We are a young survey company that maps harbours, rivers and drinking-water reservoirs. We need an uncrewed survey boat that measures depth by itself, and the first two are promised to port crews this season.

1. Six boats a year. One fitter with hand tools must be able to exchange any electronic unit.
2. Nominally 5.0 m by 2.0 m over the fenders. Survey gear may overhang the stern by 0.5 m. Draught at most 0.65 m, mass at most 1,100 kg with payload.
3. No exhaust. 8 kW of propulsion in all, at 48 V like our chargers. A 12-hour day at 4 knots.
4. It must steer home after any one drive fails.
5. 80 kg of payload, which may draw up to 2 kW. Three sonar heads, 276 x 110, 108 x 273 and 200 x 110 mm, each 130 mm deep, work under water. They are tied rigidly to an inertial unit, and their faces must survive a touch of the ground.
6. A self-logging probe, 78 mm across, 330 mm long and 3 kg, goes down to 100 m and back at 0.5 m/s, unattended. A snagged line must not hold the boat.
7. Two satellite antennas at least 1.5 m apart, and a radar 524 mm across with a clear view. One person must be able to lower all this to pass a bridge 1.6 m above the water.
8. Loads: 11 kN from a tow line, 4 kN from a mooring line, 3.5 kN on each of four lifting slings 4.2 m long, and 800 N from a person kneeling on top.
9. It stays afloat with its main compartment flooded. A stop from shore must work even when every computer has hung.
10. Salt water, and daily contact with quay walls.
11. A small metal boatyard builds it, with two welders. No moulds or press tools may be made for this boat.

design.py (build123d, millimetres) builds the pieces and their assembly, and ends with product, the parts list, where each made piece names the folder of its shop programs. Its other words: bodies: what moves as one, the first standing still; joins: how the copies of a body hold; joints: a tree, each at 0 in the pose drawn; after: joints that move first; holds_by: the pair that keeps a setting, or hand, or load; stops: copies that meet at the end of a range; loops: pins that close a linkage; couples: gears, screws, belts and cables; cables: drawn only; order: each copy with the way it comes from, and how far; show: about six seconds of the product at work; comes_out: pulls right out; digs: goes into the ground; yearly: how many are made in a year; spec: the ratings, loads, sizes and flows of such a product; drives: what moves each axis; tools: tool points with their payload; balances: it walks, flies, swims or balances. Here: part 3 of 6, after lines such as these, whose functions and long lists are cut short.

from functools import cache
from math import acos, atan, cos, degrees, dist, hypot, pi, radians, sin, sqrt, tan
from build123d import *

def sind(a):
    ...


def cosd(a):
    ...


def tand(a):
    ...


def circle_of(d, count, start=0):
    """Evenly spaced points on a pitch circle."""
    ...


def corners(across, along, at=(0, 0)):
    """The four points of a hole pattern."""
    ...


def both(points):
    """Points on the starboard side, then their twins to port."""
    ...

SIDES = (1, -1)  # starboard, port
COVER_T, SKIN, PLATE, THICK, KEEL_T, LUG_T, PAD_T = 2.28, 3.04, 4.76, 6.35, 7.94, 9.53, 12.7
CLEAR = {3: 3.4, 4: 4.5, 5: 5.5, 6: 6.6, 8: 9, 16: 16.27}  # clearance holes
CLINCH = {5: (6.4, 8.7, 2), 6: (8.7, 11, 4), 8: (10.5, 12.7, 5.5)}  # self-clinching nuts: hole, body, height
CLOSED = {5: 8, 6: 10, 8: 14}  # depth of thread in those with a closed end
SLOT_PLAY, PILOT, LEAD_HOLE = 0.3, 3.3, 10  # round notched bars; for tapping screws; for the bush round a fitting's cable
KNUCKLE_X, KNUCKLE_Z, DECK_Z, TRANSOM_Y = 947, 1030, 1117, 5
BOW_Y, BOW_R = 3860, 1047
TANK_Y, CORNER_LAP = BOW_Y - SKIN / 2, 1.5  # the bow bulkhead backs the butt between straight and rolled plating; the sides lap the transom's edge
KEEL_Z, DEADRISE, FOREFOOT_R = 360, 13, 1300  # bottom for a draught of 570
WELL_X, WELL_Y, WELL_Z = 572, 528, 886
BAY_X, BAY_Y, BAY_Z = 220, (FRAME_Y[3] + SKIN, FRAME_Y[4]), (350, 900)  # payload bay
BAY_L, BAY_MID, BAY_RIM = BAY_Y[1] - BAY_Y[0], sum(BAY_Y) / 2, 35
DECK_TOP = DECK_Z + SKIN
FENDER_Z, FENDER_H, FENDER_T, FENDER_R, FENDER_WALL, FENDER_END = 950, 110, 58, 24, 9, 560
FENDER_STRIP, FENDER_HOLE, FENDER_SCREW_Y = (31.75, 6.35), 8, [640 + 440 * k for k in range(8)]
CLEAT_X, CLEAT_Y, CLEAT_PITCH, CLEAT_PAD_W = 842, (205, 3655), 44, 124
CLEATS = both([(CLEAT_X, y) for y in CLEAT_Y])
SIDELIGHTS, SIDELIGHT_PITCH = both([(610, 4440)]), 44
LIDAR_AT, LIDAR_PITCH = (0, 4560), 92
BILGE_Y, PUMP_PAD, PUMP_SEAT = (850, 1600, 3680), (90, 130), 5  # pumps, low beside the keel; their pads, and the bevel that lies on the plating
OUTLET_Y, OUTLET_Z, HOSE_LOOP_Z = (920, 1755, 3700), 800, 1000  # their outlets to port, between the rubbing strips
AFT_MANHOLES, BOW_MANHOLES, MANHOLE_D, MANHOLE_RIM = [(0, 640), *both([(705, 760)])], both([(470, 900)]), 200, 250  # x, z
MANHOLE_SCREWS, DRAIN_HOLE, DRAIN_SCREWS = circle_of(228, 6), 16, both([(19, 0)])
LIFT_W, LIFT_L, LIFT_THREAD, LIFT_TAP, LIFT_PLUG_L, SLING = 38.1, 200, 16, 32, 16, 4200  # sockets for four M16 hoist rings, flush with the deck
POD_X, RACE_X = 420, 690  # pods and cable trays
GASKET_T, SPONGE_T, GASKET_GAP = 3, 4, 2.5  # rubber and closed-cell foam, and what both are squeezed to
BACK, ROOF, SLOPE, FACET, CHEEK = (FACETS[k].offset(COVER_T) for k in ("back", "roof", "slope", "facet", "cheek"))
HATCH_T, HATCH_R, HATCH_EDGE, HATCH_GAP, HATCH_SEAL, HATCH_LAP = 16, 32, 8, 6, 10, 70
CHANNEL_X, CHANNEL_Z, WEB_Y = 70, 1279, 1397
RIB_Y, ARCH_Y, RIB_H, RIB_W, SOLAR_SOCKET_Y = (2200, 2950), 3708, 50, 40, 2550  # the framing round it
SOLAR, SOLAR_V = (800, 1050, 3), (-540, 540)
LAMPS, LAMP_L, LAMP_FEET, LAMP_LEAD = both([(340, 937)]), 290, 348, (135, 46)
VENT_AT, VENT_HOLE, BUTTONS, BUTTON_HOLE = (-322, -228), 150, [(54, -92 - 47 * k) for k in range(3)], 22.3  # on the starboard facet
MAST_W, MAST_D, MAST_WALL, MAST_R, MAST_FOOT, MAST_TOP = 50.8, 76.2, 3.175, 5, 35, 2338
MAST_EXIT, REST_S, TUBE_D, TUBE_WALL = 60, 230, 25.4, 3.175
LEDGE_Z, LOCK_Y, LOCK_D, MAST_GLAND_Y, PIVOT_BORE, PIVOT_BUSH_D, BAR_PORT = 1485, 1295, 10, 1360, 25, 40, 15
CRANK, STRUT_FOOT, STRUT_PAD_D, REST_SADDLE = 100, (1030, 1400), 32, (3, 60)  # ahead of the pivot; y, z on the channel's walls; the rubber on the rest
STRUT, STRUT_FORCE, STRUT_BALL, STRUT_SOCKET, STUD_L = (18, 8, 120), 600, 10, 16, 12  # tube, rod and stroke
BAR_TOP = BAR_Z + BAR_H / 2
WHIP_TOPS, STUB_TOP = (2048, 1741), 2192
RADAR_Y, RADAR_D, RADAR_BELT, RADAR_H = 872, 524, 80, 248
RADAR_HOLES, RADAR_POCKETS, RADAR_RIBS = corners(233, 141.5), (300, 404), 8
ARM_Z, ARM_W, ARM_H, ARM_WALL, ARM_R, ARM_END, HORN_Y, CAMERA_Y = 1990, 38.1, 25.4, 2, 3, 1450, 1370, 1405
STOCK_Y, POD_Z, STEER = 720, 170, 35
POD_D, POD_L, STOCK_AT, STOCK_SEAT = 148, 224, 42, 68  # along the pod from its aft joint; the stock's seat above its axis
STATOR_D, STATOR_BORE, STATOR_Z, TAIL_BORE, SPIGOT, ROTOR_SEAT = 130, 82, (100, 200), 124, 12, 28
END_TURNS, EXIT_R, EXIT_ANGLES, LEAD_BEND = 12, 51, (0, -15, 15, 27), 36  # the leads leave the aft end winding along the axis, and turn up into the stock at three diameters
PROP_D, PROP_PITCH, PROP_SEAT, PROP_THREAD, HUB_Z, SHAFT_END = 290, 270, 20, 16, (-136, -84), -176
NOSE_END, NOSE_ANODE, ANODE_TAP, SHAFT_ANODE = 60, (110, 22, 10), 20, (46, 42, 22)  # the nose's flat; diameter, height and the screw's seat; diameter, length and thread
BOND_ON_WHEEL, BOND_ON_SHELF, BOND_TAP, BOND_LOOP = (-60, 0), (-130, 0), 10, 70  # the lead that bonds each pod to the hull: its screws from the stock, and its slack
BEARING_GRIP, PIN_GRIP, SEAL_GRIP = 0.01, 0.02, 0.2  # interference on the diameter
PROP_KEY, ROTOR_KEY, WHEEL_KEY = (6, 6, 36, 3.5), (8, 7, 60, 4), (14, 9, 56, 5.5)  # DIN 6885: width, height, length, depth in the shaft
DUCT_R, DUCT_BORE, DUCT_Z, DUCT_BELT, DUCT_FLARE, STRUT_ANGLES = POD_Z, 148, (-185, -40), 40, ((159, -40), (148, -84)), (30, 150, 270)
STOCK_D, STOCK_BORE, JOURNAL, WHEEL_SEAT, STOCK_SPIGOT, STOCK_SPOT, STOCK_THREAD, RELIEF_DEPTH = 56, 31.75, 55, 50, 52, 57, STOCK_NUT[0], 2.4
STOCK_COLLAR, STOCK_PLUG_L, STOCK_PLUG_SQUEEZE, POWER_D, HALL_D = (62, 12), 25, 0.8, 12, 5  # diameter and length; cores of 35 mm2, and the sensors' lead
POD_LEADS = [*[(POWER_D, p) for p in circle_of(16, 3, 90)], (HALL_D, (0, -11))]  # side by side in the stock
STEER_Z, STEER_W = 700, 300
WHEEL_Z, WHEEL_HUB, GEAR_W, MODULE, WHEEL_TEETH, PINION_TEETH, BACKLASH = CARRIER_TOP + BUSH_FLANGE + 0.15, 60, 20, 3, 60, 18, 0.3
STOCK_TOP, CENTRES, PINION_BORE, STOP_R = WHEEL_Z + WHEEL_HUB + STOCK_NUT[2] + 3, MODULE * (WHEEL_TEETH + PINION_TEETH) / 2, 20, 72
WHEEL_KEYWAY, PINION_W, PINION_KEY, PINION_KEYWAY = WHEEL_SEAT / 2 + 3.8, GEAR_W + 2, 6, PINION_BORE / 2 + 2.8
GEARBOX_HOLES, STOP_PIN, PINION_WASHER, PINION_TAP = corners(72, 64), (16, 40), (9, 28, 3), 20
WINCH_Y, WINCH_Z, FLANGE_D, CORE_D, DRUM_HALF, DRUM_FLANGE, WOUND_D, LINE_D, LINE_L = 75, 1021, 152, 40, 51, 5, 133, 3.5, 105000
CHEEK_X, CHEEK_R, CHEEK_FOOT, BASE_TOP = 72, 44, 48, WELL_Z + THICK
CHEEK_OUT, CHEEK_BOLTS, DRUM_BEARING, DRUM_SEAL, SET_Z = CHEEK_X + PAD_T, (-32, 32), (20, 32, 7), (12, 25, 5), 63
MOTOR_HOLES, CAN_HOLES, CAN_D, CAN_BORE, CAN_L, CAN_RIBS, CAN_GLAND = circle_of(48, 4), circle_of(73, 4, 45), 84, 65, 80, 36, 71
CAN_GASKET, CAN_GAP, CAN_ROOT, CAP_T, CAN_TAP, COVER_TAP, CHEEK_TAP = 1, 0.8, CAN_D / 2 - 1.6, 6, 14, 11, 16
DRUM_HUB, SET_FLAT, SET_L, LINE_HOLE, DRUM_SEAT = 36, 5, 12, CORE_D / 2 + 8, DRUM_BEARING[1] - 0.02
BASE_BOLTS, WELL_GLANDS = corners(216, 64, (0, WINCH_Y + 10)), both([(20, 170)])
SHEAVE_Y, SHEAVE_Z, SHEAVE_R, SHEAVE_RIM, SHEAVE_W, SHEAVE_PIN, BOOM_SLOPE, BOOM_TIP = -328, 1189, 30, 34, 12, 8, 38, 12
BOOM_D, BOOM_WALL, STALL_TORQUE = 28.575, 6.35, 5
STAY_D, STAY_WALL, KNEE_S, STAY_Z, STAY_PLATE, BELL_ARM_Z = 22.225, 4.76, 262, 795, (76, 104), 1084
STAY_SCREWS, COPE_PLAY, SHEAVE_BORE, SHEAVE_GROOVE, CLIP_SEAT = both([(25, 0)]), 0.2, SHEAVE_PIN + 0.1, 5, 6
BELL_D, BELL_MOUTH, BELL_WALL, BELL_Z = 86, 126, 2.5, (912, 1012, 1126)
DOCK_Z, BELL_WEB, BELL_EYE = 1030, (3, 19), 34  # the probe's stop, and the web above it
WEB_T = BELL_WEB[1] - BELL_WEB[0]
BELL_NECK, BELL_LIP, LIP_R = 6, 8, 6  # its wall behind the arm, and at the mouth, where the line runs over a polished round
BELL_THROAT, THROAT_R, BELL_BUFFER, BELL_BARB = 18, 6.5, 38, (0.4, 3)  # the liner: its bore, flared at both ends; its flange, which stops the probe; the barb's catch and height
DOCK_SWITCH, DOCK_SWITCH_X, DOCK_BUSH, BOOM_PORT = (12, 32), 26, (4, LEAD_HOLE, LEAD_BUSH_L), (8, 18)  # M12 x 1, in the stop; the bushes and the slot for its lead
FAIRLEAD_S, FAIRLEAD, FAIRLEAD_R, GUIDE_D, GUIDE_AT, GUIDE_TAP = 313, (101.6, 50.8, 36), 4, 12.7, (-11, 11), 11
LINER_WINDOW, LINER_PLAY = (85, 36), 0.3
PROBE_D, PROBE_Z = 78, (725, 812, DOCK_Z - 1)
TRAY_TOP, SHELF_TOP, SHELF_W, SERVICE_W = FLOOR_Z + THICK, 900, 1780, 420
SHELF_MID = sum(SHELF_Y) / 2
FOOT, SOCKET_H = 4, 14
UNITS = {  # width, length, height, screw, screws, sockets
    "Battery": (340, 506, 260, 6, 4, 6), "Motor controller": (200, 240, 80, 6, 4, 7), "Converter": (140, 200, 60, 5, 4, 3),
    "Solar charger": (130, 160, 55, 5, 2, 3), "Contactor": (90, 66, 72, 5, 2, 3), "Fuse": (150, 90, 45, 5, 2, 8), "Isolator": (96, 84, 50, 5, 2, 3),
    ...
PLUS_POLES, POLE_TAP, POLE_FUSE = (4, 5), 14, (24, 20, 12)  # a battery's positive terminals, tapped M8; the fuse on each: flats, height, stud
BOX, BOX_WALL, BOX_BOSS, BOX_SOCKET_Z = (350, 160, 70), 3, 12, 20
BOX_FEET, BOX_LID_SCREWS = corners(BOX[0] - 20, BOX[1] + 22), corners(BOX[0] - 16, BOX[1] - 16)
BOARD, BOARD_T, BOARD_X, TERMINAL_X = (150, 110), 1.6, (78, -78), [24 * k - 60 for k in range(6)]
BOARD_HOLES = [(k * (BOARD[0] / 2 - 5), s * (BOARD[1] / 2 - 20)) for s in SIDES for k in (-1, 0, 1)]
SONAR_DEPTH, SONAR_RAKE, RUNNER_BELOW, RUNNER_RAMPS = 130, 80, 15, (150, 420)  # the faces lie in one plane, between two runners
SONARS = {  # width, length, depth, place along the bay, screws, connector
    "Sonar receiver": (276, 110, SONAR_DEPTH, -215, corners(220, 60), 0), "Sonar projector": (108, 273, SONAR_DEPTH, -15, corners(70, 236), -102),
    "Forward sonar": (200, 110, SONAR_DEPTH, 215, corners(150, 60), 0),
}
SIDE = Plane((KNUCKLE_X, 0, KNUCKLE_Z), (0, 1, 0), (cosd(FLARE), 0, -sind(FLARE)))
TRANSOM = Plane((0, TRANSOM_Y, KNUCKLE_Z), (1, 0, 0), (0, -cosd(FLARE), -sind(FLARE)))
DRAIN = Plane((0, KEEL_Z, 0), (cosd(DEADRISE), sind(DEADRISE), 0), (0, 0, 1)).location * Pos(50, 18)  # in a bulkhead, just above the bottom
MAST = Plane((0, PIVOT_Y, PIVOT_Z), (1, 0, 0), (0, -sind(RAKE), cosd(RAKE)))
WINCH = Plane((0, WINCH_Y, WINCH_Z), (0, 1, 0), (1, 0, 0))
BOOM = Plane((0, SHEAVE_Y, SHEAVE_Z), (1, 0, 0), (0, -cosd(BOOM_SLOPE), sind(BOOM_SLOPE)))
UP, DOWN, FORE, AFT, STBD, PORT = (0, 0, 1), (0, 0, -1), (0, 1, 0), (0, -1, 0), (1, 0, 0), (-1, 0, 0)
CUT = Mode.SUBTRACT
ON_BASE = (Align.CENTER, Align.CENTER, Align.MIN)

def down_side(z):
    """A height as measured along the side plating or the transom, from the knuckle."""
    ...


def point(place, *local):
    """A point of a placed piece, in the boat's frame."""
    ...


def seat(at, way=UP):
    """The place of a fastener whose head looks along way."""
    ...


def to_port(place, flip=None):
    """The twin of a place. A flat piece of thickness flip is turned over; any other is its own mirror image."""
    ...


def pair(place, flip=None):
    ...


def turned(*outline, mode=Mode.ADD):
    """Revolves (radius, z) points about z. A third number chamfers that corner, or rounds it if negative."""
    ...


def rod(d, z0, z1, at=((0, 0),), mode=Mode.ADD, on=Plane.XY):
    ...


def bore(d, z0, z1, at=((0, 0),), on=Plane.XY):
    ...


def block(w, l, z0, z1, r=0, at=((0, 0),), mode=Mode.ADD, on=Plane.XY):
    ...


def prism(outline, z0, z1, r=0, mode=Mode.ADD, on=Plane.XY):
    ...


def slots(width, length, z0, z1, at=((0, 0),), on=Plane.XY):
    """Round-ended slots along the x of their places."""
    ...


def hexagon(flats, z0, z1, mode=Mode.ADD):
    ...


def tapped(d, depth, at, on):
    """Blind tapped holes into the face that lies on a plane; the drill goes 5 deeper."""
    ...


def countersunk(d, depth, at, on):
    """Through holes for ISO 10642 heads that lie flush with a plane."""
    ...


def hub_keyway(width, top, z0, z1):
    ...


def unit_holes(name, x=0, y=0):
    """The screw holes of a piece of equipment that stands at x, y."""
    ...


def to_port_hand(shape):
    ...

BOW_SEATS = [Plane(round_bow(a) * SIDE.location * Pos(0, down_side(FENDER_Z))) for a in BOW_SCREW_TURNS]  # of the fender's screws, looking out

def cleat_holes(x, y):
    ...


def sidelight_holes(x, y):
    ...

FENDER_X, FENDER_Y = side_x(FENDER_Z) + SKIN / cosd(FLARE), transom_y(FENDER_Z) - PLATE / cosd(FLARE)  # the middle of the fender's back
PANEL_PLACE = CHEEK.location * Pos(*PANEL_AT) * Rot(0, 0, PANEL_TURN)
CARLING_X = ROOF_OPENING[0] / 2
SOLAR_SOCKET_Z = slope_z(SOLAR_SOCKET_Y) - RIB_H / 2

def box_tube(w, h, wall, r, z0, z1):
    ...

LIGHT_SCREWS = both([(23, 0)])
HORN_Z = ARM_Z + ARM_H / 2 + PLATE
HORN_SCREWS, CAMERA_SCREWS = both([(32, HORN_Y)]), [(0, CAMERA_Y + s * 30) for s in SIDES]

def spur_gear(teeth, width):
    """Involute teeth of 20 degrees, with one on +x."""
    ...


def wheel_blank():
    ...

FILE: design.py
def make_steering_wheel():
    with BuildPart() as part:
        spur_gear(WHEEL_TEETH, WHEEL_HUB)
        add(wheel_blank(), mode=Mode.INTERSECT)
        hub_keyway(WHEEL_KEY[0], WHEEL_KEYWAY, 0, WHEEL_HUB)
        bore(STOP_PIN[0] - PIN_GRIP, 0, GEAR_W, [(0, -STOP_R)])
        tapped(6, BOND_TAP, [BOND_ON_WHEEL], Plane.XY.offset(GEAR_W))
    return part.part


def make_steering_pinion():
    with BuildPart() as part:
        spur_gear(PINION_TEETH, PINION_W)
        bore(PINION_BORE, 0, PINION_W)
        hub_keyway(PINION_KEY, PINION_KEYWAY, 0, PINION_W)
    return part.part


# ================================================================ winch and boom
def make_drum():
    flange, stub, outer = DRUM_HALF + DRUM_FLANGE, (DRUM_BEARING[0] + BEARING_GRIP) / 2, FLANGE_D / 2
    half = [(CORE_D / 2, DRUM_HALF), (outer, DRUM_HALF, 0.5), (outer, flange, 0.5), (DRUM_HUB / 2, flange), (DRUM_HUB / 2, CHEEK_X - 2, 0.5), (11.5, CHEEK_X - 2),
            (11.5, CHEEK_X - 0.1), (stub, CHEEK_X - 0.1), (stub, CHEEK_X + DRUM_BEARING[2], 0.5), (0, CHEEK_X + DRUM_BEARING[2])]
    with BuildPart() as part:
        turned(*half, *[(r, -z, *rest) for r, z, *rest in half[::-1]])
        bore(DRUM_SEAL[0], flange - 4, CHEEK_OUT)  # for the motor's shaft
        bore(8, 0, FLANGE_D, on=Plane((0, 0, SET_Z), z_dir=FORE))
        bore(LINE_D + 1, -flange, -DRUM_HALF, [(0, LINE_HOLE)])  # the line's end is tied through here with twine, which parts first
    return part.part


def make_winch_cheek():
    foot = BASE_TOP - WINCH_Z
    inside = Plane((0, 0, 0), STBD, DOWN)
    with BuildPart() as part:
        prism([(-CHEEK_FOOT, foot), (CHEEK_FOOT, foot), (CHEEK_R, 0), (-CHEEK_R, 0)], 0, PAD_T)
        rod(2 * CHEEK_R, 0, PAD_T)
        bore(DRUM_SEAT, 0, DRUM_BEARING[2])
        bore(DRUM_SEAL[1], 0, PAD_T)
        countersunk(4, PAD_T, MOTOR_HOLES + CAN_HOLES, inside)
        tapped(6, CHEEK_TAP, [(y, 0) for y in CHEEK_BOLTS], Plane((0, foot, PAD_T / 2), STBD, AFT))
    return part.part


def can_outline():
    """The motor housing's ribs, with a flat for the gland on +x."""
    step, rib, root = 360 / CAN_RIBS, CAN_D / 2, CAN_ROOT
    ribs = [(r * cosd(step * (k + f)), r * sind(step * (k + f))) for k in range(2, CAN_RIBS - 1) for r, f in ((root, -0.35), (rib, -0.2), (rib, 0.2), (root, 0.35))]
    return [(root, -10), (root, 10), *ribs]


def make_winch_housing():
    with BuildPart() as part:
        prism(can_outline(), 0, CAN_L)
        bore(CAN_BORE, 0, CAN_L)
        for end in (Plane((0, 0, 0), STBD, DOWN), Plane.XY.offset(CAN_L)):
            tapped(4, CAN_TAP, CAN_HOLES, end)
        bore(12, 0, CAN_D, on=Plane((0, 0, CAN_GLAND), z_dir=STBD))  # M12 x 1.5
    return part.part


def make_winch_gasket():
    with BuildPart() as part:
        rod(CAN_D - 2, 0, CAN_GASKET)
        bore(CAN_BORE - 0.4, 0, CAN_GASKET)
        bore(CLEAR[4], 0, CAN_GASKET, CAN_HOLES)
    return part.part


def make_winch_cap():
    with BuildPart() as part:
        turned((0, 0), (CAN_D / 2, 0), (CAN_D / 2, CAP_T, 0.5), (0, CAP_T))
        countersunk(4, CAP_T, CAN_HOLES, Plane.XY.offset(CAP_T))
    return part.part


def make_bearing_cover():
    with BuildPart() as part:
        turned((0, 0), (CAN_D / 2, 0, 0.3), (CAN_D / 2, 20, -3), (0, 20))
        tapped(4, COVER_TAP, CAN_HOLES, Plane((0, 0, 0), STBD, DOWN))
    return part.part


CHEEK_SCREWS = both([(CHEEK_X + PAD_T / 2, WINCH_Y + y) for y in CHEEK_BOLTS])


def make_winch_base():
    with BuildPart() as part:
        block(240, 116, 0, THICK, 10, [(0, WINCH_Y + 10)])
        bore(CLEAR[6], 0, THICK, BASE_BOLTS)
        countersunk(6, THICK, [(x, -y) for x, y in CHEEK_SCREWS], Plane((0, 0, 0), STBD, DOWN))
    return part.part


def tube(d, wall, z0, z1):
    rod(d, z0, z1)
    bore(d - 2 * wall, z0, z1)


BOOM_L = (SHEAVE_Z - BASE_TOP) / sind(BOOM_SLOPE)
SHEAVE_SLOT, DRAIN_D, DRAIN_S = SHEAVE_R + 8, 4, 14 - BOOM_L
# where the dock switch's lead enters the boom along the bell's arm, and where it leaves it
LEAD_IN, LEAD_OUT = round((BELL_ARM_Z - SHEAVE_Z) / sind(BOOM_SLOPE) + (BOOM_D - BOOM_WALL) / 2 / tand(BOOM_SLOPE)), 45 - BOOM_L


def make_boom():
    with BuildPart() as part:
        tube(BOOM_D, BOOM_WALL, -BOOM_L - BOOM_D, BOOM_TIP)
        split(bisect_by=Plane((0, 0, -BOOM_L), z_dir=(0, cosd(BOOM_SLOPE), sind(BOOM_SLOPE))))
        with BuildSketch(Plane.XZ):
            SlotOverall(2 * SHEAVE_SLOT, SHEAVE_W + 1, rotation=90)
        extrude(amount=BOOM_D, both=True, mode=CUT)
        bore(SHEAVE_PIN, -BOOM_D, BOOM_D, on=Plane.YZ)
        bore(DRAIN_D, -BOOM_D, BOOM_D, [(0, DRAIN_S)], Plane.YZ)  # drain
        slots(*BOOM_PORT, 0, BOOM_D, on=Plane((0, 0, LEAD_IN), UP, AFT))  # under the bell's arm
        bore(LEAD_HOLE, 0, BOOM_D, on=Plane((0, 0, LEAD_OUT), z_dir=PORT))
    return part.part


STAY_PLANE = Plane(point(TRANSOM, 0, down_side(STAY_Z), PLATE), TRANSOM.x_dir, TRANSOM.z_dir)
STAY_ENDS = Vector(point(STAY_PLANE, 0, 0, PLATE)), Vector(point(BOOM, 0, 0, -KNEE_S))
STAY = Plane(STAY_ENDS[0], BOOM.x_dir, STAY_ENDS[1] - STAY_ENDS[0])
STAY_L = (STAY_ENDS[1] - STAY_ENDS[0]).length
BELL_Y = SHEAVE_Y - SHEAVE_R
BELL_ARM = Plane((0, BELL_Y, BELL_ARM_Z), BOOM.x_dir, FORE)
BELL_ARM_L = SHEAVE_R + (SHEAVE_Z - BELL_ARM_Z) / tand(BOOM_SLOPE)


def seen_from(base, plane):
    return Plane(base.location.inverse() * plane.location)


def make_boom_stay():
    with BuildPart() as part:
        tube(STAY_D, STAY_WALL, -60, STAY_L)
        split(bisect_by=seen_from(STAY, STAY_PLANE.offset(PLATE)))
        bore(BOOM_D + COPE_PLAY, -BOOM_L, 0, on=seen_from(STAY, BOOM))  # coped to the boom
    return max(part.solids(), key=lambda s: s.volume)


def make_bell_arm():
    with BuildPart() as part:
        tube(STAY_D, STAY_WALL, 20, BELL_ARM_L)
        bore(BELL_D + COPE_PLAY, -BOOM_D, BOOM_D, on=Plane.XZ)
        bore(BOOM_D + COPE_PLAY, -BOOM_L, 0, on=seen_from(BELL_ARM, BOOM))
    return part.part


def make_stay_plate():
    with BuildPart() as part:
        block(*STAY_PLATE, 0, PLATE, 5)
        bore(CLEAR[6], 0, PLATE, STAY_SCREWS)
    return part.part


def make_docking_bell():
    (mouth_z, waist_z, top_z), r, mouth = (z - DOCK_Z for z in BELL_Z), BELL_D / 2, BELL_MOUTH / 2
    low, high = BELL_WEB
    with BuildPart() as part:
        turned((mouth - BELL_LIP, mouth_z, -LIP_R), (mouth, mouth_z, -2), (mouth, mouth_z + 3), (r, waist_z, -150), (r, top_z, 0.5), (r - BELL_WALL, top_z, 0.5), (r - BELL_WALL, top_z - 12),
               (r - BELL_NECK, top_z - 22), (r - BELL_NECK, high), (BELL_EYE / 2, high), (BELL_EYE / 2, low, 0.5), (r - BELL_WALL, low), (r - BELL_WALL, waist_z))
        bore(DOCK_SWITCH[0], low, high, [(DOCK_SWITCH_X, 0)])  # for the dock switch and its lead
        bore(LEAD_HOLE, 0, BELL_D, on=Plane((0, 0, BELL_ARM_Z - DOCK_Z), z_dir=FORE))
    return part.part


def make_bell_liner():
    """Snaps into the web from below, and keeps the line off its edges."""
    (low, high), (catch, barb), throat, r = BELL_WEB, BELL_BARB, BELL_THROAT / 2, BELL_EYE / 2 - 0.05
    with BuildPart() as part:
        turned((throat, 0, -THROAT_R), (BELL_BUFFER / 2, 0, 0.5), (BELL_BUFFER / 2, low), (r, low), (r, high + 0.1), (BELL_EYE / 2 + catch, high + 0.1),
               (r - 0.3, high + barb), (throat, high + barb, -THROAT_R))
    return part.part


def make_sheave():
    half, root, w = SHEAVE_W / 2, SHEAVE_R - LINE_D / 2, SHEAVE_GROOVE / 2
    with BuildPart() as part:
        turned((SHEAVE_BORE / 2, -half, 0.3), (SHEAVE_RIM, -half, 0.5), (SHEAVE_RIM, half, 0.5), (SHEAVE_BORE / 2, half, 0.3))
        turned((root, -w, 0.05 - w), (SHEAVE_RIM + 1, -w), (SHEAVE_RIM + 1, w), (root, w, 0.05 - w), mode=CUT)
    return part.part


def make_sheave_pin():
    r, half = SHEAVE_PIN / 2 - 0.01, BOOM_D / 2
    with BuildPart() as part:
        turned((0, -half - 3.5), (r, -half - 3.5, 0.5), (r, -half - 1), (CLIP_SEAT / 2, -half - 1), (CLIP_SEAT / 2, -half - 0.1), (r, -half - 0.1), (r, half), (7, half), (7, half + 3, 1), (0, half + 3))
    return part.part


FAIRLEAD_UP = BOOM_D / 2 + PLATE + FAIRLEAD[1] / 2
GUIDE_L = LINER_WINDOW[0] - 0.2


def make_fairlead():
    with BuildPart() as part:
        box_tube(*FAIRLEAD[:2], TUBE_WALL, FAIRLEAD_R, -FAIRLEAD[2] / 2, FAIRLEAD[2] / 2)
        bore(CLEAR[5], -FAIRLEAD[0], FAIRLEAD[0], [(v, 0) for v in GUIDE_AT], Plane.YZ)
    return part.part


def make_fairlead_liner():
    """Keeps the line off the frame's edges. The guide bars' screws hold it."""
    half, wall = FAIRLEAD[2] / 2, 2 * TUBE_WALL + LINER_PLAY
    with BuildPart() as part:
        block(FAIRLEAD[0] - wall, FAIRLEAD[1] - wall, -half, half, 2)
        block(*LINER_WINDOW, -half, half, 0.5, mode=CUT)
        chamfer([edge for face in part.faces().filter_by(Plane.XY) for edge in face.inner_wires()[0].edges()], 1)
        bore(CLEAR[5], -FAIRLEAD[0], FAIRLEAD[0], [(v, 0) for v in GUIDE_AT], Plane.YZ)
    return part.part


def make_fairlead_saddle():
    with BuildPart() as part:
        block(30, FAIRLEAD[2] + 14, 0, PLATE, 3)
    return part.part


def make_guide_bar():
    with BuildPart() as part:
        turned((0, -GUIDE_L / 2), (GUIDE_D / 2, -GUIDE_L / 2, 0.5), (GUIDE_D / 2, GUIDE_L / 2, 0.5), (0, GUIDE_L / 2))
        for s in SIDES:
            tapped(5, GUIDE_TAP, [(0, 0)], Plane((0, 0, s * GUIDE_L / 2), STBD, (0, 0, s)))
    return part.part


def make_drive_board():
    with BuildPart() as part:
        block(*BOARD, 0, BOARD_T)
        bore(3.2, 0, BOARD_T, BOARD_HOLES)
    return part.part


# ================================================================ standard parts
KEY_FLATS = {3: 2.5, 4: 3, 5: 4, 6: 5, 8: 6}


@cache
def cap_screw(d, length):  # ISO 4762
    r = {3: 5.5, 4: 7, 5: 8.5, 6: 10, 8: 13}[d] / 2
    with BuildPart() as part:
        turned((0, -length), (d / 2, -length, d / 10), (d / 2, 0), (r, 0), (r, d, d / 10), (0, d))
        hexagon(KEY_FLATS[d], 0.45 * d, d, CUT)
    return part.part


@cache
def button_screw(d, length):  # ISO 7380
    r, high = {4: 7.6, 5: 9.5, 6: 10.5, 8: 14}[d] / 2, 0.55 * d
    with BuildPart() as part:
        turned((0, -length), (d / 2, -length, 0.6), (d / 2, 0), (r, 0), (r, 0.15 * high), (0.8 * r, 0.6 * high), (0.42 * r, high), (0, high))
        hexagon(max(KEY_FLATS[d] - 1, 2.5), 0.3 * high, high, CUT)
    return part.part


@cache
def flat_screw(d, length):  # ISO 10642
    with BuildPart() as part:
        turned((0, -length), (d / 2, -length, d / 10), (d / 2, -0.62 * d), (1.12 * d, 0), (0, 0))
        hexagon(0.65 * d, -0.4 * d, 0, CUT)
    return part.part


@cache
def hex_bolt(d, length, flats, head):  # ISO 4014 and 4017
    with BuildPart() as part:
        turned((0, -length), (d / 2, -length, 0.6), (d / 2, 0), (0, 0))
        hexagon(flats, 0, head)
    return part.part


@cache
def tapping_screw(length):  # pan head, 4.2
    with BuildPart() as part:
        turned((0, -length), (0.4, -length), (2.1, 3.4 - length), (2.1, 0), (4, 0), (4, 2), (2.6, 3.5), (0, 3.5))
        block(4, 0.8, 2, 3.5, mode=CUT)
        block(0.8, 4, 2, 3.5, mode=CUT)
    return part.part


@cache
def lock_nut(d, flats, high, collar):  # ISO 7040
    with BuildPart() as part:
        hexagon(flats, 0, high)
        turned((0, high), (0.47 * flats, high), (0.4 * flats, collar), (0, collar))
        bore(d, 0, collar)
    return part.part


@cache
def back_nut(d, flats, high):
    with BuildPart() as part:
        hexagon(flats, 0, high)
        bore(d, 0, high)
    return part.part


@cache
def clinch_nut(d):
    hole, body, high = CLINCH[d]
    with BuildPart() as part:
        turned((d / 2, -0.9), (hole / 2, -0.9), (hole / 2, 0), (body / 2, 0), (body / 2, high), (d / 2, high))
    return part.part


@cache
def closed_nut(d):
    """A clinch nut with a closed end, for the skin that the weather meets."""
    hole, body, _ = CLINCH[d]
    with BuildPart() as part:
        turned((d / 2, -0.9), (hole / 2, -0.9), (hole / 2, 0), (body / 2, 0), (body / 2, CLOSED[d] + 3, 1), (0, CLOSED[d] + 3), (0, CLOSED[d]), (d / 2, CLOSED[d]))
    return part.part


@cache
def ring(inner, outer, high):
    """A washer, a bearing's ring, or a pin if there is no bore."""
    with BuildPart() as part:
        turned((inner / 2, 0), (outer / 2, 0), (outer / 2, high), (inner / 2, high))
    return part.part


@cache
def shaft_nut(d, outer, high):
    with BuildPart() as part:
        turned((d / 2, 0), (outer / 2 - 3, 0), (outer / 2, 1.5), (outer / 2, high), (d / 2, high))
        block(5, 5, 0, high, at=circle_of(outer, 4), mode=CUT)
    return part.part


@cache
def lip_seal(inner, seat_d, high):  # DIN 3760
    outer = seat_d + SEAL_GRIP
    with BuildPart() as part:
        turned((inner / 2 + 1, 0), (outer / 2, 0), (outer / 2, high), (outer / 2 - 1.5, high), (outer / 2 - 1.5, 1.5), (inner / 2 + 2.5, 1.5),
               (inner / 2 + 2, high - 1), (inner / 2 + 0.5, high - 1), (inner / 2 - 0.2, high - 2))
    return part.part


@cache
def o_ring(inner, cord=3):
    with BuildPart() as part:
        Torus((inner + cord) / 2, cord / 2)
    return part.part


@cache
def parallel_key(key):  # DIN 6885 A, standing on y = 0
    with BuildPart() as part:
        with BuildSketch(Plane((0, 0, 0), UP, FORE)):
            SlotOverall(key[2], key[0])
        extrude(amount=key[1])
    return part.part


@cache
def gland(d, cable, shank=8):
    flats, top = d + 3, 13 + 0.75 * d
    with BuildPart() as part:
        turned((0, -shank), (d / 2, -shank), (d / 2, 0), (0.4 * flats, 0), (0.4 * flats, 5.5), (0.557 * flats, 5.5), (0.557 * flats, top - 5), (0.4 * flats, top), (0, top))
        hexagon(flats, 0, 3.5)
        bore(cable, -shank, top)
    return part.part


@cache
def grommet(hole, inner, sheet):
    lip = hole / 2 + 1
    with BuildPart() as part:
        turned((inner / 2, -2), (lip, -2), (lip, 0), (hole / 2, 0), (hole / 2, sheet), (lip, sheet), (lip, sheet + 2), (inner / 2, sheet + 2))
    return part.part


def make_set_screw():  # ISO 4026 M8
    with BuildPart() as part:
        turned((0, -SET_L), (4, -SET_L, 0.6), (4, 0), (0, 0))
        hexagon(4, -4.7, 0, CUT)
    return part.part


def make_e_clip():  # DIN 6799 6
    with BuildPart() as part:
        turned((3, 0), (6, 0), (6, 0.7), (3, 0.7))
        block(6, 5.2, 0, 0.7, at=[(4, 0)], mode=CUT)
    return part.part


# ================================================================ bought units
LEAD_EXITS, EXIT_Z = [(EXIT_R * sind(a), EXIT_R * cosd(a)) for a in EXIT_ANGLES], STATOR_Z[0] - END_TURNS - 4


def make_stator():
    """Its leads are fed up the stock first, and drawn on as it slides in. They lie within the end winding's outline."""
    r, (z0, z1) = STATOR_D / 2 - 0.02, STATOR_Z
    with BuildPart() as part:
        turned((STATOR_BORE / 2, z0), (44, z0), (44, z0 - END_TURNS, -4), (59, z0 - END_TURNS, -4), (59, z0), (r, z0), (r, z1), (59, z1), (59, z1 + 10, -4), (44, z1 + 10, -4), (44, z1), (STATOR_BORE / 2, z1))
        for (d, _), at in zip(POD_LEADS, LEAD_EXITS):
            rod(d, EXIT_Z, z0 - END_TURNS / 2, [at])
    return part.part


def make_nose_anode():
    """A domed disc on the nose's bare flat."""
    d, high, seat_z = NOSE_ANODE
    with BuildPart() as part:
        with BuildSketch(Plane.XZ):
            with BuildLine():
                Polyline((0, high), (0, 0), (d / 2, 0))
                TangentArc((0, high), (d / 2, 0), tangent=(1, 0))
            make_face()
        revolve(axis=Axis.Z)
        bore(CLEAR[8], 0, high)
        bore(15, seat_z, high)
    return part.part

def make_shaft_anode():
    """Cast round an all-metal stainless lock nut, which is jammed against the propeller's nut."""
    d, length, deep = SHAFT_ANODE
    with BuildPart() as part:
        turned((0, 0), (d / 2, 0, 1), (d / 2, deep / 2), (d / 4, length, -8), (0, length))
        block(d / 4, d, 0, deep / 2, at=both([(d / 2 + d / 8 - 2.5, 0)]), mode=CUT)  # flats for a spanner
        bore(PROP_THREAD, 0, deep)
    return part.part


def make_stock_plug():
    """Seals the stock's top and grips the leads, so that the steering twists their loop and not their ends at the stator."""
    r = STOCK_BORE / 2 + STOCK_PLUG_SQUEEZE
    with BuildPart() as part:
        turned((0, -STOCK_PLUG_L), (r, -STOCK_PLUG_L, 1.5), (r, 0), (r + 4, 0), (r + 4, 4, 1), (0, 4))
        for d, at in POD_LEADS:
            bore(d, -STOCK_PLUG_L, 4, [at])
    return part.part


def make_rotor():
    with BuildPart() as part:
        rod(STATOR_BORE - 1.6, *STATOR_Z)
        bore(ROTOR_SEAT, *STATOR_Z)
        hub_keyway(ROTOR_KEY[0], ROTOR_SEAT / 2 + 3.3, *STATOR_Z)
    return part.part


def make_starboard_propeller():  # Kaplan blades
    mid = sum(HUB_Z) / 2
    with BuildPart() as blade:
        for r, chord, thick in ((28, 52, 9), (65, 80, 7), (105, 108, 5), (PROP_D / 2 + 2, 124, 3)):
            twist = degrees(atan(PROP_PITCH / (2 * pi * r)))
            with BuildSketch(Plane((r, 0, mid), (0, cosd(twist), sind(twist)), STBD)):
                Ellipse(chord / 2, thick / 2)
        loft()
        turned((PROP_D / 2, DUCT_Z[0]), (DUCT_R + 30, DUCT_Z[0]), (DUCT_R + 30, DUCT_Z[1]), (PROP_D / 2, DUCT_Z[1]), mode=CUT)
    with BuildPart() as part:
        turned((0, HUB_Z[0]), (32, HUB_Z[0], 1), (38, HUB_Z[1], 1), (0, HUB_Z[1]))
        with PolarLocations(0, 4):
            add(blade.part)
        bore(PROP_SEAT, *DUCT_Z)
        hub_keyway(PROP_KEY[0], PROP_SEAT / 2 + 2.8, *HUB_Z)
    return part.part


def make_port_propeller():
    return to_port_hand(make_starboard_propeller())


PINION_Z = WHEEL_Z - 1 - STEER_Z
STEER_PLUG = (-180, 22, -40)


def make_steering_motor():
    with BuildPart() as part:
        block(96, 84, -80, 0, 10)
        rod(62, -170, -40, [STEER_PLUG[1:]], on=Plane.YZ)
        rod(16, STEER_PLUG[0], -170, [STEER_PLUG[1:]], on=Plane.YZ)
        rod(50, -98, -80)  # absolute encoder
        bore(25, -30, 0)
        bore(6, -14, 0, GEARBOX_HOLES)
    return part.part


def make_steering_output():
    top = PINION_Z + PINION_W
    with BuildPart() as part:
        turned((0, -29.9), (12.45, -29.9), (12.45, PINION_Z), (PINION_BORE / 2 - 0.025, PINION_Z), (PINION_BORE / 2 - 0.025, top - 0.5, 0.5), (0, top - 0.5))
        block(PINION_KEY - 0.04, 5, PINION_Z, top - 2, at=[(0, PINION_BORE / 2)])
        bore(8, top - PINION_TAP, top)
    return part.part


WINCH_MOTOR_L = 60


def make_winch_motor():
    with BuildPart() as part:
        turned((0, 12), (6.05, 12), (6.05, 0), (30, 0, 0.5), (30, 22), (31.5, 22), (31.5, 44), (27, 44), (27, WINCH_MOTOR_L, 1), (0, WINCH_MOTOR_L))
        bore(4, 0, 10, MOTOR_HOLES)
    return part.part


def make_winch_output():
    with BuildPart() as part:
        turned((0, -30), (5.99, -30, 0.5), (5.99, 11.9), (0, 11.9))
        block(12, 2, -30, -14, at=[(0, SET_FLAT + 1)], mode=CUT)  # flat for the set screw
    return part.part


def make_wound_line():
    with BuildPart() as part:
        rod(WOUND_D - LINE_D, -DRUM_HALF, DRUM_HALF)
        turns = int(2 * DRUM_HALF / LINE_D)
        with Locations(*[(0, 0, (k + 0.5) * 2 * DRUM_HALF / turns - DRUM_HALF) for k in range(turns)]):
            Torus(WOUND_D / 2 - LINE_D / 2 - 0.4, LINE_D / 2)
        bore(CORE_D, -DRUM_HALF, DRUM_HALF)
    return part.part


def make_probe():
    _, neck, top = (z - PROBE_Z[2] for z in PROBE_Z)
    with BuildPart() as part:
        turned((0, neck), (PROBE_D / 2, neck, -3), (PROBE_D / 2, 0, 8), (7, 0), (7, 26, -4), (0, 26))
        bore(6, -10, 10, [(0, 17)], Plane.YZ)
    return part.part


def make_probe_guard():
    tip, neck, _ = (z - PROBE_Z[2] for z in PROBE_Z)
    with BuildPart() as part:
        turned((28, tip), (36, tip, -5), (36, neck), (0, neck), (0, neck - 48), (6, neck - 48), (6, neck - 5), (32, neck - 5), (32, tip + 6), (28, tip + 6))
        for angle in (20, 110, 200, 290):
            block(36, 68, 15, 40, 15, [(0, (tip + neck) / 2)], CUT, Plane((0, 0, 0), (-sind(angle), cosd(angle), 0), (cosd(angle), sind(angle), 0)))
    return part.part


def make_radar_base():
    with BuildPart() as part:
        turned((0, 0), (RADAR_D / 2 - 44, 0, -10), (RADAR_D / 2 - 3, RADAR_BELT - 8), (RADAR_D / 2, RADAR_BELT - 8, -1), (RADAR_D / 2, RADAR_BELT, -1), (0, RADAR_BELT))
        with BuildSketch():  # pockets between the ribs of the underside
            Circle(RADAR_POCKETS[1] / 2)
            Circle(RADAR_POCKETS[0] / 2, mode=CUT)
            with PolarLocations(0, RADAR_RIBS // 2, 0, 180):
                Rectangle(RADAR_D, 24, mode=CUT)
        extrude(amount=4, mode=CUT)
        bore(8, 0, 18, RADAR_HOLES)
    return part.part


def make_radar_dome():
    with BuildPart() as part:
        turned((0, RADAR_BELT), (RADAR_D / 2, RADAR_BELT), (RADAR_D / 2 - 34, RADAR_H - 12, -14), (0, RADAR_H))
    return part.part


def make_top_light():
    with BuildPart() as part:
        turned((0, 0), (30, 0), (30, 5), (13, 5), (13, 40), (31, 52, -12), (31, 74), (0, 74))
        bore(CLEAR[4], 0, 5, LIGHT_SCREWS)
    return part.part


def make_top_light_lens():
    with BuildPart() as part:
        turned((0, 74), (27, 74), (25, 91), (0, 91))
    return part.part


def make_top_light_cap():
    with BuildPart() as part:
        turned((0, 91), (25, 91), (18, 103, -14), (0, 103))
    return part.part


def make_gnss_base():
    with BuildPart() as part:
        turned((0, 0), (48, 0), (48, 4), (16, 4), (16, 32), (104, 36, -5), (111, 66), (0, 66))
        bore(15.875, 0, 24)
    return part.part


def make_gnss_cap():
    with BuildPart() as part:
        turned((0, 66), (111, 66), (105, 76, -10), (0, 84))
    return part.part


def make_beacon():
    """The base, with the lamp and its reflector."""
    with BuildPart() as part:
        turned((0, 0), (41, 0), (41, 8, 1), (22, 8), (22, 16), (14, 22), (14, 62), (22, 68), (0, 72))
        bore(6, 0, 14)
    return part.part


def make_beacon_lens():
    with BuildPart() as part:
        turned((37, 8), (40, 8), (38, 88, -22), (0, 88), (0, 85), (35, 85, -19))
    return part.part


def make_whip_base():
    with BuildPart() as part:
        turned((0, 0), (26, 0), (26, 8), (19, 8), (19, 74, 2), (0, 74))
        bore(8, 0, 14)
        bore(25.4, 52, 74)  # 1-14 antenna thread
    return part.part


@cache
def whip(top):
    with BuildPart() as part:
        turned((0, 54), (12.7, 54), (12.7, 74), (9.5, 74), (4.5, top - DECK_TOP - 6), (6.5, top - DECK_TOP - 6), (6.5, top - DECK_TOP), (0, top - DECK_TOP))
    return part.part


def make_stub_antenna():
    with BuildPart() as part:
        turned((0, 0), (13.5, 0), (13.5, 4), (6, 14), (5, 48), (2, 52), (2, STUB_TOP - BAR_TOP), (0, STUB_TOP - BAR_TOP))
        bore(6, 0, 13)
    return part.part


def make_horn():
    high = 2093 - HORN_Z
    with BuildPart() as trumpet:
        turned((0, -52), (43, -52, -4), (43, -22, -6), (14, -14), (16, 60), (24, 110), (46, 150), (44, 151), (20, 110), (0, 100))
    with BuildPart() as part:
        block(84, 40, 0, 4, 8)
        block(16, 30, 4, high, 4)
        add(trumpet.part.moved(Plane((0, 0, high), z_dir=FORE).location))
        bore(CLEAR[4], 0, 4, [(x, 0) for x, _ in HORN_SCREWS])
    return part.part


def make_camera():
    """Its head tilts in a yoke."""
    with BuildPart() as part:
        block(34, 74, -4, 0, 8)
        turned((0, -16), (24, -16), (17, -4), (0, -4))
        block(3, 16, -42, -16, at=both([(14, 0)]))
        block(26, 24, -46, -28, 4)
        rod(12, -18, 0, [(0, -37)], on=Plane.XZ)
        bore(CLEAR[4], -4, 0, [(0, y - CAMERA_Y) for _, y in CAMERA_SCREWS])
    return part.part


def make_camera_dome():
    with BuildPart() as part:
        turned((0, -56), (24, -56, -12), (24, -16), (22, -16), (22, -54, -10), (0, -54))
    return part.part


LAMP_Z, LAMP_FACE, LAMP_CAP = 80, -40, 14


def make_light_bar():
    with BuildPart() as part:
        with BuildSketch(Plane.YZ.offset(-LAMP_L / 2)) as profile:
            with Locations((0, LAMP_Z)):
                Rectangle(-2 * LAMP_FACE, 74)
            fillet(profile.vertices().group_by(Axis.X)[1], 32)
        extrude(amount=LAMP_L)
        block(LAMP_L - 32, 54, -LAMP_FACE - 6, -LAMP_FACE, 4, [(0, LAMP_Z)], CUT, Plane.XZ)
        block(LAMP_L - 2 * LAMP_CAP, 5, LAMP_FACE, -16, at=[(0, LAMP_Z + 9 * k) for k in (-3, -2, -1, 1, 2, 3)], mode=CUT, on=Plane.XZ)  # cooling fins
        for s in SIDES:
            end = Plane((s * LAMP_L / 2, 0, 0), (0, s, 0), (s, 0, 0))
            block(44, 78, -LAMP_CAP, 0, 4, [(s * (LAMP_FACE + 20), LAMP_Z)], on=end)  # end cap
            block(14, 36, -3, 0, 6, [(s * 26, LAMP_Z)], CUT, end)
            prism([(-22, 0), (22, 0), (14, LAMP_Z + 12), (-14, LAMP_Z + 12)], 0, 14, on=end)
            rod(16, 14, 20, [(0, LAMP_Z)], on=end)
            block(44, 44, 0, 10, 6, [(s * (LAMP_FEET / 2 - 7), 0)])
        bore(CLEAR[8], 0, 10, both([(LAMP_FEET / 2, 0)]))
    return part.part


def make_light_bar_reflector():
    with BuildPart() as part:
        block(LAMP_L - 32, 54, -LAMP_FACE - 6, -LAMP_FACE - 1, 4, [(0, LAMP_Z)], on=Plane.XZ)
        with Locations(Plane((0, LAMP_FACE + 1, LAMP_Z), STBD, FORE)), GridLocations(25.4, 26, 10, 2):
            Cone(11.5, 4, 4, align=ON_BASE, mode=CUT)
    return part.part


def t_handle(d, length):
    """A screw with a bowed grip on a tapered boss."""
    with BuildPart() as part:
        turned((0, -length), (d / 2, -length, 0.6), (d / 2, 0), (14, 0), (14, 4, 1), (10, 4), (7, 24), (0, 24))
        with BuildSketch(Plane.YZ):
            with BuildLine(mode=Mode.PRIVATE) as bow:
                ThreePointArc((-40, 18), (0, 26), (40, 18))
            SlotArc(bow.edge(), 7)
        extrude(amount=7.5, both=True)
    return part.part


def make_hatch_latch():
    return t_handle(6, 30)


def make_lid_knob():
    return t_handle(8, 26)


def make_cleat():
    with BuildPart() as part:
        block(26, 112, 0, 5, 12)
        rod(18, 5, 28, cleat_holes(0, 0))
        prism([(-76, 36), (-72, 41), (-35, 37), (35, 37), (72, 41), (76, 36), (35, 26), (-35, 26)], -9, 9, on=Plane.YZ)
        bore(CLEAR[6], 0, 42, cleat_holes(0, 0))
        bore(11, 31, 42, cleat_holes(0, 0))
    return part.part


def make_sidelight():
    with BuildPart() as part:
        turned((0, 0), (30, 0), (30, 4), (10, 4), (10, 36), (16, 42), (16, 62), (24, 64), (24, 78, -8), (0, 78))
        bore(CLEAR[5], 0, 4, sidelight_holes(0, 0))
    return part.part


def make_lidar():
    with BuildPart() as part:
        block(112, 112, 0, FOOT, 10)
        turned((0, FOOT), (36, FOOT), (36, 50), (51.5, 50), (51.5, 68), (50, 68), (50, 104), (51.5, 104), (51.5, 122, -4), (0, 122))
        bore(CLEAR[5], 0, FOOT, corners(LIDAR_PITCH, LIDAR_PITCH))
    return part.part


def make_deck_plate_vent():
    with BuildPart() as part:
        turned((0, -16), (VENT_HOLE / 2 - 0.2, -16), (VENT_HOLE / 2 - 0.2, 0), (96, 0), (96, 6, -3), (0, 6))
        block(60, 14, 0, 6, 6, [(0, 42)], CUT)
        block(34, 20, 0, 6, 8, both([(38, -22)]), CUT)
    return part.part


def make_push_button():
    with BuildPart() as part:
        turned((0, -38), (9, -38), (9, -20), (11, -20), (11, 0), (14, 0), (14, 5, 1.5), (9, 5), (9, 8, 1), (0, 8))
    return part.part


def make_solar_socket():
    with BuildPart() as part:
        turned((0, -30), (8, -30), (8, -16), (11, -16), (11, 0), (14, 0), (14, 3, 0.5), (10, 3), (10, 14, 1), (0, 14))
    return part.part


def make_inspection_plate():
    """A flanged ring with its screw-in lid."""
    spigot = MANHOLE_D / 2 - 0.5
    with BuildPart() as part:
        turned((spigot - 6, -18), (spigot, -18, 1), (spigot, 0), (MANHOLE_RIM / 2, 0), (MANHOLE_RIM / 2, FOOT, 1), (spigot, FOOT), (spigot, 8, 1), (0, 8), (0, 2), (spigot - 6, 2))
        block(120, 14, 8, 20, 6)
        bore(CLEAR[4], 0, FOOT, MANHOLE_SCREWS)
    return part.part


def make_drain_plug():
    """A flanged socket with its screwed plug."""
    with BuildPart() as part:
        block(52, 24, 0, FOOT, 11)
        rod(DRAIN_HOLE - 0.4, -10, 0)
        hexagon(14, FOOT, 14)
        bore(CLEAR[4], 0, FOOT, DRAIN_SCREWS)
    return part.part


def make_dock_switch():
    d, length = DOCK_SWITCH
    with BuildPart() as part:
        turned((0, 0), (d / 2, 0, 0.5), (d / 2, length - 6), (3.5, length - 6), (3, length), (0, length))
        hexagon(14, WEB_T, WEB_T + 4)
    return part.part


def make_solar_panel():
    with BuildPart() as part:
        block(*SOLAR[:2], 0, SOLAR[2], 15)
    return part.part


STRUT_X = (CHANNEL_X - PAD_T + MAST_W / 2 + LUG_T) / 2
STRUT_ENDS = Vector(STRUT_X, *STRUT_FOOT), Vector(point(MAST, STRUT_X, CRANK, 0))
STRUT_WAY, STRUT_L = (STRUT_ENDS[1] - STRUT_ENDS[0]).normalized(), (STRUT_ENDS[1] - STRUT_ENDS[0]).length
STUD_H, STRUT_TUBE_END = CHANNEL_X - PAD_T - STRUT_X, STRUT_L - STRUT[2] - 20


def ball_socket():
    """A strut's end, open toward +z. The clip that keeps it on the ball is left out"""
    ball, r = STRUT_BALL / 2 + 0.05, STRUT_SOCKET / 2
    with BuildPart() as part:
        turned((0, -r), (r, -r, -2), (r, ball), (ball, ball), (ball, -ball, 0.1 - ball), (0, -ball))
    return part.part


def make_strut_tube():
    (tube_d, rod_d, stroke), end = STRUT, ball_socket()
    with BuildPart() as part:
        turned((0, 6), (rod_d / 2, 6), (rod_d / 2, 20), (tube_d / 2, 20, -3), (tube_d / 2, STRUT_TUBE_END, -2), (0, STRUT_TUBE_END))
        bore(rod_d + 0.1, STRUT_TUBE_END - stroke - 35, STRUT_TUBE_END)
        with Locations(Plane((0, 0, 0), FORE, STBD)):
            add(end)
    return part.part


def make_strut_rod():
    end = ball_socket()
    with BuildPart() as part:
        rod(STRUT[1], STRUT_TUBE_END - 30, STRUT_L - 6)
        with Locations(Plane((0, 0, STRUT_L), FORE, PORT)):
            add(end)
    return part.part


def make_ball_stud():
    with BuildPart() as part:
        turned((0, -STUD_L), (4, -STUD_L, 0.6), (4, 0), (3, 0), (3, STUD_H), (0, STUD_H))
        hexagon(13, 0, 4)
        with Locations((0, 0, STUD_H)):
            Sphere(STRUT_BALL / 2)
    return part.part


def make_lock_pin():
    with BuildPart() as part:
        turned((0, -26), (LOCK_D / 2, -26, 1), (LOCK_D / 2, 0), (9, 0), (9, 14), (16, 18), (16, 28, -3), (0, 28))
    return part.part


def make_lifting_plug():
    with BuildPart() as part:
        turned((0, -LIFT_PLUG_L), (LIFT_THREAD / 2, -LIFT_PLUG_L, 1), (LIFT_THREAD / 2, 0), (0, 0))
        hexagon(8, -8, 0, CUT)
    return part.part


def make_anode():
    with BuildPart() as part:
        block(220, 26, 0, 3, 3)
        block(150, 26, 3, 24, 10)
    return part.part


def make_bilge_outlet():
    with BuildPart() as part:
        turned((7.5, -50), (9.5, -50), (9.5, -22), (13.25, -22), (13.25, 0), (24, 0), (24, 4, -2), (7.5, 4))
    return part.part


SPOUT = (56, 30)


def sockets_of(name):
    w, l, _, _, _, count = UNITS[name]
    return [((k - (count - 1) / 2) * min(w / count, 70), -l / 2 + 22 if count > 1 else 0) for k in range(count)]


BATTERY_POLES = [sockets_of("Battery")[k] for k in PLUS_POLES]


@cache
def equipment(name):
    """A unit in its case, on a foot flange, with its sockets on top."""
    w, l, h, screw, _, _ = UNITS[name]
    with BuildPart() as part:
        block(w, l + 44, 0, FOOT, 8)
        if w == l and name != "Inertial unit":
            turned((0, FOOT), (w / 2 - 1, FOOT), (w / 2 - 1, h, -w / 8), (0, h))
        else:
            block(w, l, FOOT, h, 8)
        if name in ("Motor controller", "Converter", "Inverter", "Computer", "Solar charger"):
            block(8, l - 60, h - 16, h, at=[(16 * k, 18) for k in range(1 - w // 32, w // 32)], mode=CUT)  # cooling fins
        if name == "Isolator":
            block(44, 14, h, h + 24, 5, [(0, 16)])
        if name == "Bilge pump":
            rod(19, -SPOUT[0], 0, [(0, SPOUT[1])], on=Plane.YZ)
        rod(16, h - 8, h + SOCKET_H, sockets_of(name))
        if name == "Battery":
            bore(8, h + SOCKET_H - POLE_TAP, h + SOCKET_H, BATTERY_POLES)
        bore(CLEAR[screw], 0, FOOT, unit_holes(name))
    return part.part


def make_terminal_fuse():
    """Screws into a battery's terminal, and takes the cable's lug under its cap."""
    flats, high, stud = POLE_FUSE
    with BuildPart() as part:
        turned((0, -stud), (4, -stud, 0.6), (4, 0), (flats / 2 - 1, 0), (flats / 2 - 1, high, -3), (0, high))
        hexagon(flats, 0, high / 2)
    return part.part


@cache
def sonar(name):
    w, l, depth, _, screws, plug = SONARS[name]
    with BuildPart() as part:
        block(w, l, -depth, 0, 14)
        fillet(part.edges().group_by(Axis.Z)[0], 10)
        if name == "Forward sonar":  # its raked window is the bow of the row
            split(bisect_by=Plane((0, l / 2 - SONAR_RAKE, -depth), z_dir=(0, -1, 1)))
        rod(21.8, 0, GASKET_GAP + PAD_T + SOCKET_H, [(0, plug)])
        bore(8, -16, 0, screws)
    return part.part


BOX_BOSSES = [(x + u, v) for x in BOARD_X for u, v in BOARD_HOLES]
BOX_SOCKETS = [x + u for x in BOARD_X for u in TERMINAL_X]


def make_control_box():
    with BuildPart() as part:
        block(BOX[0], BOX[1] + 44, 0, BOX_WALL, 8)
        block(*BOX[:2], 0, BOX[2], 8)
        block(BOX[0] - 2 * BOX_WALL, BOX[1] - 2 * BOX_WALL, BOX_WALL, BOX[2], 5, mode=CUT)
        rod(13, BOX_WALL, BOX[2], BOX_LID_SCREWS)
        rod(7, BOX_WALL, BOX_BOSS, BOX_BOSSES)
        for wall in (Plane.XZ, Plane((0, 0, 0), PORT, FORE)):
            rod(18, BOX[1] / 2, BOX[1] / 2 + SOCKET_H, [(x, BOX_SOCKET_Z) for x in BOX_SOCKETS], on=wall)
            bore(10, BOX[1] / 2 - 5, BOX[1], [(x, BOX_SOCKET_Z) for x in BOX_SOCKETS], wall)  # sockets, each wired to its terminal
        bore(CLEAR[5], 0, BOX_WALL, BOX_FEET)
        bore(4, BOX[2] - 12, BOX[2], BOX_LID_SCREWS)
        bore(3, BOX_WALL, BOX_BOSS, BOX_BOSSES)
    return part.part


def make_control_box_lid():
    with BuildPart() as part:
        block(*BOX[:2], 0, BOX_WALL, 8)
        bore(CLEAR[4], 0, BOX_WALL, BOX_LID_SCREWS)
    return part.part


# ================================================================ where each copy stands
def across(y):
    """A plate across the hull, with its aft face at y."""
    return Plane((0, y + SKIN, 0), STBD, AFT).location


def along(x, y=0, z=0):
    """A plate along the hull, with its port face at x."""
    return Plane((x, y, z), FORE, STBD).location


def on(places, *steps):
    """Each step from each place."""
    return [(p.location if isinstance(p, Plane) else p) * s for p in places for s in steps]


def spots(points, z, way=UP):
    return [seat((x, y, z), way) for x, y in points]


HERE, BOW = [Location()], [Pos(0, BOW_Y, 0)]
PODS = [Plane((s * POD_X, STOCK_Y - STOCK_AT, POD_Z), PORT, FORE) for s in SIDES]
STOCKS = [Pos(s * POD_X, STOCK_Y, 0) for s in SIDES]
GEARBOXES = on(STOCKS, Pos(0, CENTRES, STEER_Z))
KNUCKLE, STERN_KNUCKLE = Plane((-KNUCKLE_X, TRANSOM_Y, KNUCKLE_Z), PORT, FORE), Plane((KNUCKLE_X, TRANSOM_Y, KNUCKLE_Z), AFT, PORT)
FENDER = Plane((-FENDER_X, FENDER_Y, FENDER_Z), PORT, FORE)
STERN_FENDER = Plane((FENDER_X, FENDER_Y, FENDER_Z), AFT, PORT)
HATCHES = [BACK.offset(HATCH_GAP)]
PANELS = pair(PANEL_PLACE)
CHEEKS = pair(WINCH.offset(CHEEK_X))
CAN = [WINCH.offset(CHEEK_OUT + CAN_GAP)]
FAIRLEAD_AT = on([BOOM], Pos(0, FAIRLEAD_UP, -FAIRLEAD_S))
BAY_LID_Z = BAY_Z[1] + LUG_T + GASKET_GAP
PAD = [Pos(0, BAY_MID, BAY_Z[0])]
BAY_LID = [Pos(0, BAY_MID, BAY_LID_Z)]
BOX_AT = [Pos(0, SHELF_MID, SHELF_TOP)]
PUMP_X, PUMP_Z = -(KEEL_T + PUMP_PAD[0]) / 2, KEEL_Z + (KEEL_T / 2 + PUMP_PAD[0] - PUMP_SEAT) * tand(DEADRISE)
TANK_FACES = across(WELL_Y) * Rot(0, 180, 0), across(TANK_Y) * Pos(0, 0, SKIN)  # looking into the boat
MANHOLES = [face * Pos(*p) for face, points in zip(TANK_FACES, (AFT_MANHOLES, BOW_MANHOLES)) for p in points]
DRAINS = [across(WELL_Y) * DRAIN * Rot(0, 180, 0), TANK_FACES[1] * DRAIN]
CLEAT_PADS = [Pos(CLEAT_X, CLEAT_Y[0], DECK_Z - PAD_T), Pos(CLEAT_X, CLEAT_Y[1], DECK_Z) * Rot(180, 0, 0)]
SOLAR_SOCKETS = pair(seat((CARLING_X, SOLAR_SOCKET_Y, SOLAR_SOCKET_Z), PORT))
BOW_BOLTS = on(BOW, *[plane.location for plane in BOW_SEATS])
BOW_BOLTS += [to_port(p) for p in BOW_BOLTS]
SIDE_BOLTS = [p for y in FENDER_SCREW_Y for p in on([SIDE], seat((y, down_side(FENDER_Z), 0), DOWN))]
SIDE_BOLTS += [to_port(p) for p in SIDE_BOLTS]
OUTLETS = [to_port(SIDE.location * Pos(y, down_side(OUTLET_Z), SKIN)) for y in OUTLET_Y]
CLEAT_BOLTS = [p for at in CLEATS for p in cleat_holes(*at)]
FOREDECK_BOLTS = [p for at in SIDELIGHTS for p in sidelight_holes(*at)] + corners(LIDAR_PITCH, LIDAR_PITCH, LIDAR_AT)
